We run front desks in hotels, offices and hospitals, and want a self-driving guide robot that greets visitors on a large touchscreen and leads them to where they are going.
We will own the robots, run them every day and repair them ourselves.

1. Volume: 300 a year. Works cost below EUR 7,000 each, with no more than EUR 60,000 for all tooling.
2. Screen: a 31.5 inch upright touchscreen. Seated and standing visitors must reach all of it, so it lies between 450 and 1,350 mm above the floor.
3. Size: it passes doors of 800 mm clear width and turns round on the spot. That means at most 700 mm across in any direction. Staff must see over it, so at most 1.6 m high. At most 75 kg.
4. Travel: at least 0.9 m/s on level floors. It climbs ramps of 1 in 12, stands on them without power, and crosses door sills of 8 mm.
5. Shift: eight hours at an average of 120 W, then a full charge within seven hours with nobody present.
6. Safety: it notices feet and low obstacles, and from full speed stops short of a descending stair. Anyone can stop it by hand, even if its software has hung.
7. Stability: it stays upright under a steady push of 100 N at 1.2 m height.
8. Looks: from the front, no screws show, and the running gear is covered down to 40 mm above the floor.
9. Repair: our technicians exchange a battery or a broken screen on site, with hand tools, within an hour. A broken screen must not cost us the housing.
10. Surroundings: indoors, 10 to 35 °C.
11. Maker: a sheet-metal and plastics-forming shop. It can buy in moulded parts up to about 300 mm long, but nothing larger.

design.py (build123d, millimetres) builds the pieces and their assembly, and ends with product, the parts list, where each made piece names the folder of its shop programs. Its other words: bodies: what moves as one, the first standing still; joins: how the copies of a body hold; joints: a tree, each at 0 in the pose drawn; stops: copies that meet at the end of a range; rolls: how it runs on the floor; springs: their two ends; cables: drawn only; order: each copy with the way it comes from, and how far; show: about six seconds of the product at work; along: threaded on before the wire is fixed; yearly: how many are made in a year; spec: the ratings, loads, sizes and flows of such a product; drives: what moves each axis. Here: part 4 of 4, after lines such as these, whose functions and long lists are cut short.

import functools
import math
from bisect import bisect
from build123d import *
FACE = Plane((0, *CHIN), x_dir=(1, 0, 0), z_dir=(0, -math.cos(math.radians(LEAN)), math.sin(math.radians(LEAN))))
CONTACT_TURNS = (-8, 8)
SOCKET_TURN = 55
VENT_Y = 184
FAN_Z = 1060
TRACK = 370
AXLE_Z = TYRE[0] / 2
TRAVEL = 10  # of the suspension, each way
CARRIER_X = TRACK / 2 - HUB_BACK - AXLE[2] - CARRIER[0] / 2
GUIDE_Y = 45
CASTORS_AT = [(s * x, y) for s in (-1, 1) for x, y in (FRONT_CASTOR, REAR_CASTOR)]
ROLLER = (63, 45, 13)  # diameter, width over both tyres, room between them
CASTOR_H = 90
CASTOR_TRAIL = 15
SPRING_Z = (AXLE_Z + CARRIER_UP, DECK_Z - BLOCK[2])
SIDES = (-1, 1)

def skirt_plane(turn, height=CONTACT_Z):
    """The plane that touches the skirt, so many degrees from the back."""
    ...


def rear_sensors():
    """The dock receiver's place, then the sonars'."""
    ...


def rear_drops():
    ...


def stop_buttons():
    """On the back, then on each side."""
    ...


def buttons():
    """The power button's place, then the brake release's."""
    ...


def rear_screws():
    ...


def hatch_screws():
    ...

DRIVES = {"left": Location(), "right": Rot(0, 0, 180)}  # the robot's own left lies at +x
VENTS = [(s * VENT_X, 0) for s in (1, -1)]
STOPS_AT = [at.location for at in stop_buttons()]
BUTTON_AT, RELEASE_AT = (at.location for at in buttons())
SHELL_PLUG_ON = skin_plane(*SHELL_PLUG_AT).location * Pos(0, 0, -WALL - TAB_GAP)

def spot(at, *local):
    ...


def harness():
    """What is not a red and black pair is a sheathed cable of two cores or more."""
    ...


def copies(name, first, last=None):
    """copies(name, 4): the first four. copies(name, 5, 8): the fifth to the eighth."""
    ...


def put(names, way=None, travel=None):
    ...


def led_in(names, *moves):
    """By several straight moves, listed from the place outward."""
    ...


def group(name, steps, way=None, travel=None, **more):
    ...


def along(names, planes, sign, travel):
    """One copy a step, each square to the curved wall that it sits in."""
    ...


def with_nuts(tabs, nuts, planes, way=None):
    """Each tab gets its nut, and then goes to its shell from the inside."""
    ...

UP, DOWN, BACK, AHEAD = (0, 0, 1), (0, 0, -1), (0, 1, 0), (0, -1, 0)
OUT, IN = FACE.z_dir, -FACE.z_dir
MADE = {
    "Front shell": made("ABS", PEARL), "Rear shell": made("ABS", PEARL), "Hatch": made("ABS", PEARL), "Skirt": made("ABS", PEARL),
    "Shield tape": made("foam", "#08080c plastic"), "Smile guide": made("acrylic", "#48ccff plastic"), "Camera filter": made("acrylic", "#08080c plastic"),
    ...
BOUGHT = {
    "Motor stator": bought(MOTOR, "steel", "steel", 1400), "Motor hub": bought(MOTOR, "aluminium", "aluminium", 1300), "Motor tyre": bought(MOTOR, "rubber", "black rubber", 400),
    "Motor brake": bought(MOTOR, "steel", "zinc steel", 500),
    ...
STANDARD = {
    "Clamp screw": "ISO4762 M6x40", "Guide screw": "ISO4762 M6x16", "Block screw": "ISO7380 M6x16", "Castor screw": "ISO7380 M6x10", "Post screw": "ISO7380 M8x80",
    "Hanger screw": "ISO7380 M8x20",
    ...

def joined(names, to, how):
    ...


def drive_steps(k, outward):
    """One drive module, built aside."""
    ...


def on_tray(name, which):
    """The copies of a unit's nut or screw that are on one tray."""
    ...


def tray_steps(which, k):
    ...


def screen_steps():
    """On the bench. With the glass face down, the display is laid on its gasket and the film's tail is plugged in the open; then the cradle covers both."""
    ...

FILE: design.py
def order():
    """Until the skirt is on, the chassis lies on a stand that fits through the skirt's mouth."""
    seats, contacts = rear_screws(), [skirt_plane(turn) for turn in CONTACT_TURNS]
    nuts, screws = copies("Shell nut", len(seats) + 4), copies("Shell screw", len(seats))
    socket, sensors = skirt_plane(SOCKET_TURN).z_dir, rear_sensors() + rear_drops()
    return [
        put("Base plate-1"), put(copies("Skirt nut", 8), UP, 10), put(copies("Cliff sensor", 4) + ["Sensor hub-1"], UP, 15), put(copies("Sensor screw", 12), UP, 25),
        *group("left drive", drive_steps(0, 1), UP, 100), *group("right drive", drive_steps(1, -1), UP, 100),
        put(copies("Block screw", 4), DOWN, 25), put(copies("Post spacer", 4), UP, 20),
        *group("castor deck", [
            put("Castor plate-1"), put(copies("Post", 5, 8), UP, 20), put(copies("Hanger screw", 4), DOWN, 25), *(put([f"Castor {part}-{k}" for part in ("top", "fork", "rollers")], DOWN, 20) for k in range(1, 5)),
            put(copies("Castor screw", 16), DOWN, 90), put(copies("Anti-tip leg", 2), DOWN, 15), put(copies("Leg screw", 2), UP, 25),
            put(copies("Tray spacer", 4), UP, 15), put("Battery tray-1", UP, 20), put(copies("Ear screw", 4), UP, 30),
            *group("lidar", [put("Lidar bracket-1"), put("Lidar-1", UP, 20), put(copies("Lidar screw", 4), DOWN, 15)], UP, 20),
            put(copies("Bracket screw", 2), UP, 15)], UP, 210),
        put(copies("Post", 4), UP, 20), put(copies("Post screw", 4), DOWN, 90),
        *group("lit slot", [
            put("Deck-1"), put(copies("Deck nut", 8), UP, 10), put(copies("Deck nut", 9, 16) + copies("Strap nut", 2), DOWN, 10), put(copies("Grommet", 5), UP, 15),
            put(copies("Slot spacer", 8), DOWN, 15),
            *group("slot floor", [put("Slot floor-1"), put("Front light band-1", UP, 15), put("Rear light band-1", UP, 15),
                                  put(["Front lamp strip-1", "Rear lamp strip-1"], UP, 30), put("Bumper strip-1", DOWN, 15)], DOWN, 30),
            put(copies("Floor screw", 8), DOWN, 45)], UP, 50),
        put(copies("Block screw", 5, 8) + copies("Hanger screw", 5, 8), UP, 25),
        # the rear castors are swung inward to let the skirt pass; its leads are laid and plugged through the battery's empty well
        *group("skirt", [put("Skirt-1"), *along(copies("Charge contact", 2), contacts, 1, 25),
                         *(step for names in (copies("Contact washer", 2), copies("Contact nut", 2), copies("Ring terminal", 2), copies("Contact nut", 3, 4))
                           for step in along(names, contacts, -1, 20)),
                         put(["Socket shell-1", "Socket insert-1", "Socket pins-1"], -socket, 20), put("Socket nut-1", socket, 15),
                         *along(["Dock receiver-1", *copies("Sonar", 2), *copies("Rear drop sensor", 2)], sensors, 1, 30), *along(copies("Sensor nut", 5), sensors, -1, 25)],
               DOWN, 190, aside={f"Castor rollers-{k}": [0, -2 * CASTOR_TRAIL, 0] for k in (2, 4)}),
        put(copies("Skirt screw", 8), DOWN, 15),
        *group("mast", [put("Mast foot-1"), put("Upright-1", UP, 10), put("Rail-3", BACK, 10), put("Upright-2", AHEAD, 10), put("Mast foot-2", DOWN, 10),
                        put(copies("Arm", 2), AHEAD, 10), put("Rail-1", OUT, 10), put("Rail-2", FACE.y_dir, 10),
                        put(copies("Rail lug", 4), OUT, 10), put(copies("Upright nut", 8), BACK, 20)], UP, 100),
        put(copies("Mast screw", 4), UP, 40),
        put(copies("Shell bracket", 4), UP, 15), *with_nuts(copies("Shell bracket", 5, 8), nuts[:4], seats[:4], UP), put(copies("Foot screw", 8), UP, 20),
        # the front shell is bonded to its brackets as it stands, held to the lugs by a jig in the screen's place
        *group("front", [put("Front shell-1"), put("Smile board-1", IN, 15)], AHEAD, 420),
        *group("power tray", tray_steps("power", 0), BACK, 320), *group("computer tray", tray_steps("computer", 1), BACK, 320), put(copies("Tray screw", 8), BACK, 25),
        led_in(["Battery-1"], (0, 0, 110), (0, 320, 0)),
        *group("strap", [put("Battery strap-1"), put(copies("Battery pad", 2), DOWN, 80)], UP, 90), put(copies("Strap screw", 2), UP, 20),
        *group("crown", [put("Crown cap-1"), put(copies("Crown nut", 2), OUT, 10), put("Crown insert-1", OUT, 25),
                         put(["Microphone array-1", *copies("Microphone boot", 3)], IN, 15), put(copies("Microphone screw", 2), IN, 12),
                         put("Depth camera-1", IN, 15), put(copies("Camera screw", 2), IN, 15),
                         *group("hood", [put("Crown hood-1"), *with_nuts(["Crown tab-1"], nuts[12:], seats[12:])], IN, 40)], FACE.y_dir, 70),
        put(copies("Crown screw", 2), OUT, 15),
        # the screen goes in whole and comes out whole, by eight nuts and four screws behind it; the lugs' slots take up the mast's tolerance
        *group("screen", screen_steps(), OUT, 80), put(copies("Frame nut", 9, 16), IN, 15), put(copies("Cradle screw", 4), IN, 15),
        # the seam tabs are screwed to the rear shell first, and so bond to the front shell just where their holes are
        *group("rear", [
            put("Rear shell-1"), *with_nuts(copies("Seam tab", 6) + copies("Top seam tab", 2), nuts[4:12], seats[4:12]),
            *(step for k, at in enumerate(seats[13:], 1) for step in group(f"hatch tab {k}", [put(f"Hatch tab-{k}"), put(nuts[12 + k::4], -at.z_dir, 6)], -at.z_dir, 15)),
            *along(screws[4:12] + screws[13:], seats[4:12] + seats[13:], 1, 20),
            *group("vents", [put("Vent duct-1"), *(put([f"Fan frame-{k}", f"Fan rotor-{k}"], AHEAD, 15) for k in (1, 2)), put(copies("Fan screw", 8), AHEAD, 40),
                             *(put([f"Loudspeaker {part}-{k}" for part in ("frame", "magnet", "cone", "tags")], AHEAD, 15) for k in (1, 2)),
                             put(copies("Loudspeaker screw", 8), AHEAD, 15)], AHEAD, 30),
            *(step for k, at in enumerate(stop_buttons(), 1)
              for step in (put([f"Stop button body-{k}", f"Stop button head-{k}"], at.z_dir, 25), put(f"Stop button nut-{k}", -at.z_dir, 20),
                           put(f"Stop button contacts-{k}", -at.z_dir, 15))),
            *(step for name, at in zip(("Power", "Release"), buttons())
              for step in (put([f"{name} button body-1", f"{name} button cap-1"], at.z_dir, 45), put(f"{name} button nut-1", -at.z_dir, 45))),
            put("Shell plug-1", -Plane(SHELL_PLUG_ON).z_dir, 15)], BACK, 320),
        *along(screws[:4] + screws[12:13], seats[:4] + seats[12:13], 1, 20), put("Hatch-1", BACK, 30), *along(copies("Hatch screw", 4), hatch_screws(), 1, 20),
    ]


def joint(name, kind, on, moves, at, axis, **more):
    return {"name": name, "type": kind, "on": on, "moves": moves, "at": [round(v, 3) for v in at], "axis": [round(v, 5) for v in axis], **more}


SPRUNG = [(k, name, turn) for k, (name, turn) in enumerate(DRIVES.items())]
CASTORS = list(enumerate(CASTORS_AT, 1))

product = {
    "name": "Guide and reception robot",
    "yearly": 300,
    "pieces": {**{name: {"folder": name.lower().replace(" ", "_").replace("-", "_"), **entry} for name, entry in MADE.items()}, **BOUGHT,
               **{name: {"bought": standard} for name, standard in STANDARD.items()}},
    "bodies": {
        "body": ["Base plate-1"],
        **{f"{name} carrier": [f"Carrier-{k + 1}", f"Axle clamp-{k + 1}", f"Motor stator-{k + 1}", f"Motor brake-{k + 1}",
                               *copies("Clamp screw", 4 * k + 1, 4 * k + 4), *copies("Bush", 4 * k + 1, 4 * k + 4)] for k, name, _ in SPRUNG},
        **{f"{name} wheel": [f"Motor hub-{k + 1}", f"Motor tyre-{k + 1}"] for k, name, _ in SPRUNG},
        **{f"castor {k}": [f"Castor fork-{k}"] for k, _ in CASTORS}, **{f"rollers {k}": [f"Castor rollers-{k}"] for k, _ in CASTORS},
        **{f"fan {k}": [f"Fan rotor-{k}"] for k in (1, 2)}, **{f"stop head {k}": [f"Stop button head-{k}"] for k in (1, 2, 3)}, "power cap": ["Power button cap-1"],
        "release cap": ["Release button cap-1"],
    },
    "joins": [
        *([f"Bush-{k}", f"Carrier-{(k + 3) // 4}", "glue"] for k in range(1, 9)),  # retaining compound, which cures with the guides put through
        *([f"Buffer-{4 * k + n + lower}", f"Guide-{2 * k + n}", "press"] for k in (0, 1) for n in (1, 2) for lower in (0, 2)),  # stretched on
        *([f"Dowel-{k}", f"End block-{(k + 1) // 2}", "press"] for k in range(1, 9)),
        # clinched: the sheet flows into a groove under the nut's knurl
        *joined(copies("Deck nut", 16) + copies("Strap nut", 2), "Deck-1", "press"), *joined(copies("Skirt nut", 8), "Base plate-1", "press"),
        *joined(on_tray("Unit nut", "power") + copies("Standoff", 10), "Power tray-1", "press"), *joined(on_tray("Unit nut", "computer"), "Computer tray-1", "press"),
        *([nut, tab, "press"] for nut, tab in zip(copies("Shell nut", 21), [*copies("Shell bracket", 5, 8), *copies("Seam tab", 6), *copies("Top seam tab", 2),
                                                                            "Crown tab-1", *copies("Hatch tab", 4) * 2])),
        *joined(copies("Cradle nut", 2) + copies("Lug nut", 4) + copies("Stair sensor nut", 4), "Display cradle-1", "press"),
        *joined(copies("Frame stud", 16), "Shield frame-1", "press"),
        # rivet nuts, pulled up in one wall after the coating
        *([f"Upright nut-{k}", f"Upright-{2 - (k - 1) // 2 % 2}", "crimp"] for k in range(1, 9)),
        *joined(copies("Crown nut", 2), "Crown cap-1", "press"),  # knurled, and melted in
        *joined(copies("Grommet", 5), "Deck-1", "snap"),
        # as their makers sell them: a moulded insert in the socket's shell, and the LCD's glass taped on its chassis
        *joined(["Socket shell-1", "Socket pins-1"], "Socket insert-1", "press"), ["Touchscreen-1", "Display chassis-1", "glue"],
        # fillet welds, MAG, in a jig
        *([f"Upright-{k}", other, "weld"] for k in (1, 2) for other in (f"Mast foot-{k}", f"Arm-{k}", "Rail-2", "Rail-3")), *joined(copies("Arm", 2), "Rail-1", "weld"),
        *([f"Rail lug-{k}", f"Rail-{(k + 1) // 2}", "weld"] for k in range(1, 5)),
        # methacrylate for the metal and the mouldings, acrylic cement for the light bands, adhesive tape for lamps, strips, plug, pads and glass
        *joined([*copies("Shell bracket", 4), *copies("Seam tab", 6), *copies("Top seam tab", 2), "Smile board-1"], "Front shell-1", "glue"),
        *joined(["Smile guide-1", "Camera filter-1", "Shield tape-1", "Safety edge-1", "Display gasket-1"], "Shield frame-1", "glue"),
        *joined(copies("Battery pad", 2), "Battery strap-1", "glue"), ["Shield-1", "Shield tape-1", "glue"],
        *joined(["Crown insert-1", "Crown hood-1"], "Crown cap-1", "glue"), ["Crown tab-1", "Crown hood-1", "glue"], *joined(["Vent duct-1", "Shell plug-1"], "Rear shell-1", "glue"),
        *joined(["Front light band-1", "Rear light band-1", "Front lamp strip-1", "Rear lamp strip-1", "Bumper strip-1"], "Slot floor-1", "glue"),
    ],
    "joints": [
        *(joint(f"{name} suspension", "slide", "body", f"{name} carrier", spot(turn, CARRIER_X, 0, AXLE_Z), UP, range=[-TRAVEL, TRAVEL]) for _, name, turn in SPRUNG),
        *(joint(f"{name} wheel", "hinge", f"{name} carrier", f"{name} wheel", spot(turn, TRACK / 2, 0, AXLE_Z), (1, 0, 0)) for _, name, turn in SPRUNG),
        *(joint(f"swivel {k}", "hinge", "body", f"castor {k}", (x, y, CASTOR_H), UP) for k, (x, y) in CASTORS),
        *(joint(f"roller {k}", "hinge", f"castor {k}", f"rollers {k}", (x, y + CASTOR_TRAIL, ROLLER[0] / 2), (1, 0, 0)) for k, (x, y) in CASTORS),
        *(joint(f"fan {k}", "hinge", "body", f"fan {k}", (x, VENT_Y, FAN_Z), BACK) for k, (x, _) in enumerate(VENTS, 1)),
        *(joint(f"stop {k}", "slide", "body", f"stop head {k}", spot(at, 0, 0, 39), -Plane(at).z_dir, range=[0, 5]) for k, at in enumerate(STOPS_AT, 1)),
        joint("power", "slide", "body", "power cap", spot(BUTTON_AT, 0, 0, 2), -Plane(BUTTON_AT).z_dir, range=[0, 3]),
        joint("release", "slide", "body", "release cap", spot(RELEASE_AT, 0, 0, 2), -Plane(RELEASE_AT).z_dir, range=[0, 3]),
    ],
    "stops": [stop for k, name, _ in SPRUNG for stop in (
        {"joint": f"{name} suspension", "at": TRAVEL, "between": [f"Bush-{4 * k + 1}", f"Buffer-{4 * k + 1}"]},
        {"joint": f"{name} suspension", "at": -TRAVEL, "between": [f"Bush-{4 * k + 3}", f"Buffer-{4 * k + 3}"]})],
    "springs": [{"copy": f"Spring-{2 * k + n}", "from": [f"{name} carrier", list(spot(turn, CARRIER_X, s * GUIDE_Y, SPRING_Z[0]))],
                 "to": ["body", list(spot(turn, CARRIER_X, s * GUIDE_Y, SPRING_Z[1]))]} for k, name, turn in SPRUNG for n, s in enumerate(SIDES, 1)],
    "drives": [{"joint": f"{name} wheel", "by": [f"Motor stator-{k + 1}", f"Motor hub-{k + 1}"], "rated": 6, "peak": 13.2, "speed": 684, "brake": True} for k, name, _ in SPRUNG],
    "rolls": {"along": [0, -1, 0], "wheels": [*([f"{name} wheel", f"Motor tyre-{k + 1}"] for k, name, _ in SPRUNG), *([f"roller {k}", f"Castor rollers-{k}"] for k, _ in CASTORS)]},
    # Rails, all but the last behind the battery's protection board and the 40 A main breaker:
    #   25.6 V drive, 30 A fuse, through relay K2: motor driver, and from it both hub motors (phases, Hall sensors, encoder and brake in one lead each,
    #       17 A at peak torque). The driver's capacitors are charged through a resistor first. The controller reads this rail: it closes K2 only when
    #       the rail has risen, and refuses to start if it doesn't fall with any stop button pressed. The driver keeps to 1.5 m/s2.
    #   25.6 V stop circuit, 3 A fuse. The coils of K2 and K4 and the precharge are fed through five break contacts in a row: relay K5's, the three stop
    #       buttons' first and the release button's. The stop buttons' second, in a row too, feed the driver's enable input and, through K4, both brakes, 0.4 A each. So each of
    #       them takes the torque off and lets the brakes fall in within 0.1 s, without software. Together the brakes hold 8 N m: a slope of 8 degrees.
    #   25.6 V logic, 10 A fuse, through relay K1: the three converters on the power board. The power button or the dock's voltage closes K1, and the
    #       controller holds it until both computers have shut down, at a second press or a low battery.
    #   12 V 5 A, panel: display 3 A, interface computer 0.9 A.
    #   12 V 5 A, chassis: navigation computer 1.3 A, lidar 0.3 A, two fans 0.25 A, amplifier with both loudspeakers 1 A, controller board 0.1 A,
    #       and by it the smile 0.15 A, the lamp strips 0.5 A and the sensor hub 0.2 A; the brake battery's charger 0.15 A.
    #   5 V 3 A: router 0.8 A. Both depth cameras, the microphones and the touch controller take 5 V from their computers' USB.
    #   Charge, 29.6 V, through diodes and a 15 A fuse: the socket directly, 7 A in a lead of 3 x 0.75 mm2; the dock contacts, 9 A because the robot is
    #       awake there, through relay K3, which the dock's own voltage closes, so that they are dead off the dock and a flat robot charges too. The controller
    #       reads both voltages. The charger's plug bridges the socket's pilot pin to minus and so pulls K5: the robot can't drive while the lead is in, live or not.
    #   25.6 V brake release, from the brake battery through a 2 A fuse, the release button and a diode; the driver only passes it on. While the button is
    #       held the drive is cut and both brakes are lifted, for 40 minutes in all, with the robot stopped, off, flat or tripped. Let go, they fall in again.
    # The frame is tied to the minus at one plated mounting hole of the power board.
    # Signals: lidar and both computers to the router; both depth cameras and the controller board to the navigation computer; video, touch, microphones and
    #   amplifier to the interface computer; driver, battery and sensor hub on the controller's CAN; two stair sensors, six drop sensors, bumper strip, safety
    #   edge, two sonars and the dock receiver to the hub. The driver stops the wheels if the controller falls silent, and the controller if the hub does.
    # Speeds that the controller allows: 1 m/s ahead over floor that the stair sensors have seen, 545 before the castors, where it stops in 435;
    #   0.3 m/s astern over floor that the rear drop sensors have seen, 195 before the castors, where it stops in 60; 0.15 m/s over any other floor, as after
    #   a tight turn, and within 300 of anything seen or mapped. Bumper strip or safety edge stops it, and so does a wheel that stalls for 0.2 s.
    #   Standing, it gives way to a push of over 60 N, so that from ahead or behind it rolls before it tips.
    "cables": harness(),
    "order": order(),
    "show": [
        {"light": True, "seconds": 0.5},
        {"move": {"roll": 700, "fan 1": 1440, "fan 2": 1440}, "seconds": 2},
        {"move": {"left suspension": TRAVEL, "right suspension": TRAVEL}, "seconds": 0.4},
        {"move": {"left suspension": 0, "right suspension": 0}, "seconds": 0.4},
        {"move": {f"swivel {k}": 180 for k, _ in CASTORS}, "seconds": 0.8},
        {"move": {"roll": 0}, "seconds": 2},
    ],
    "spec": {"grams": 60000, "size": [600, 600, 1414], "volts": 25.6, "watts": 120, "run_hours": 8},
}
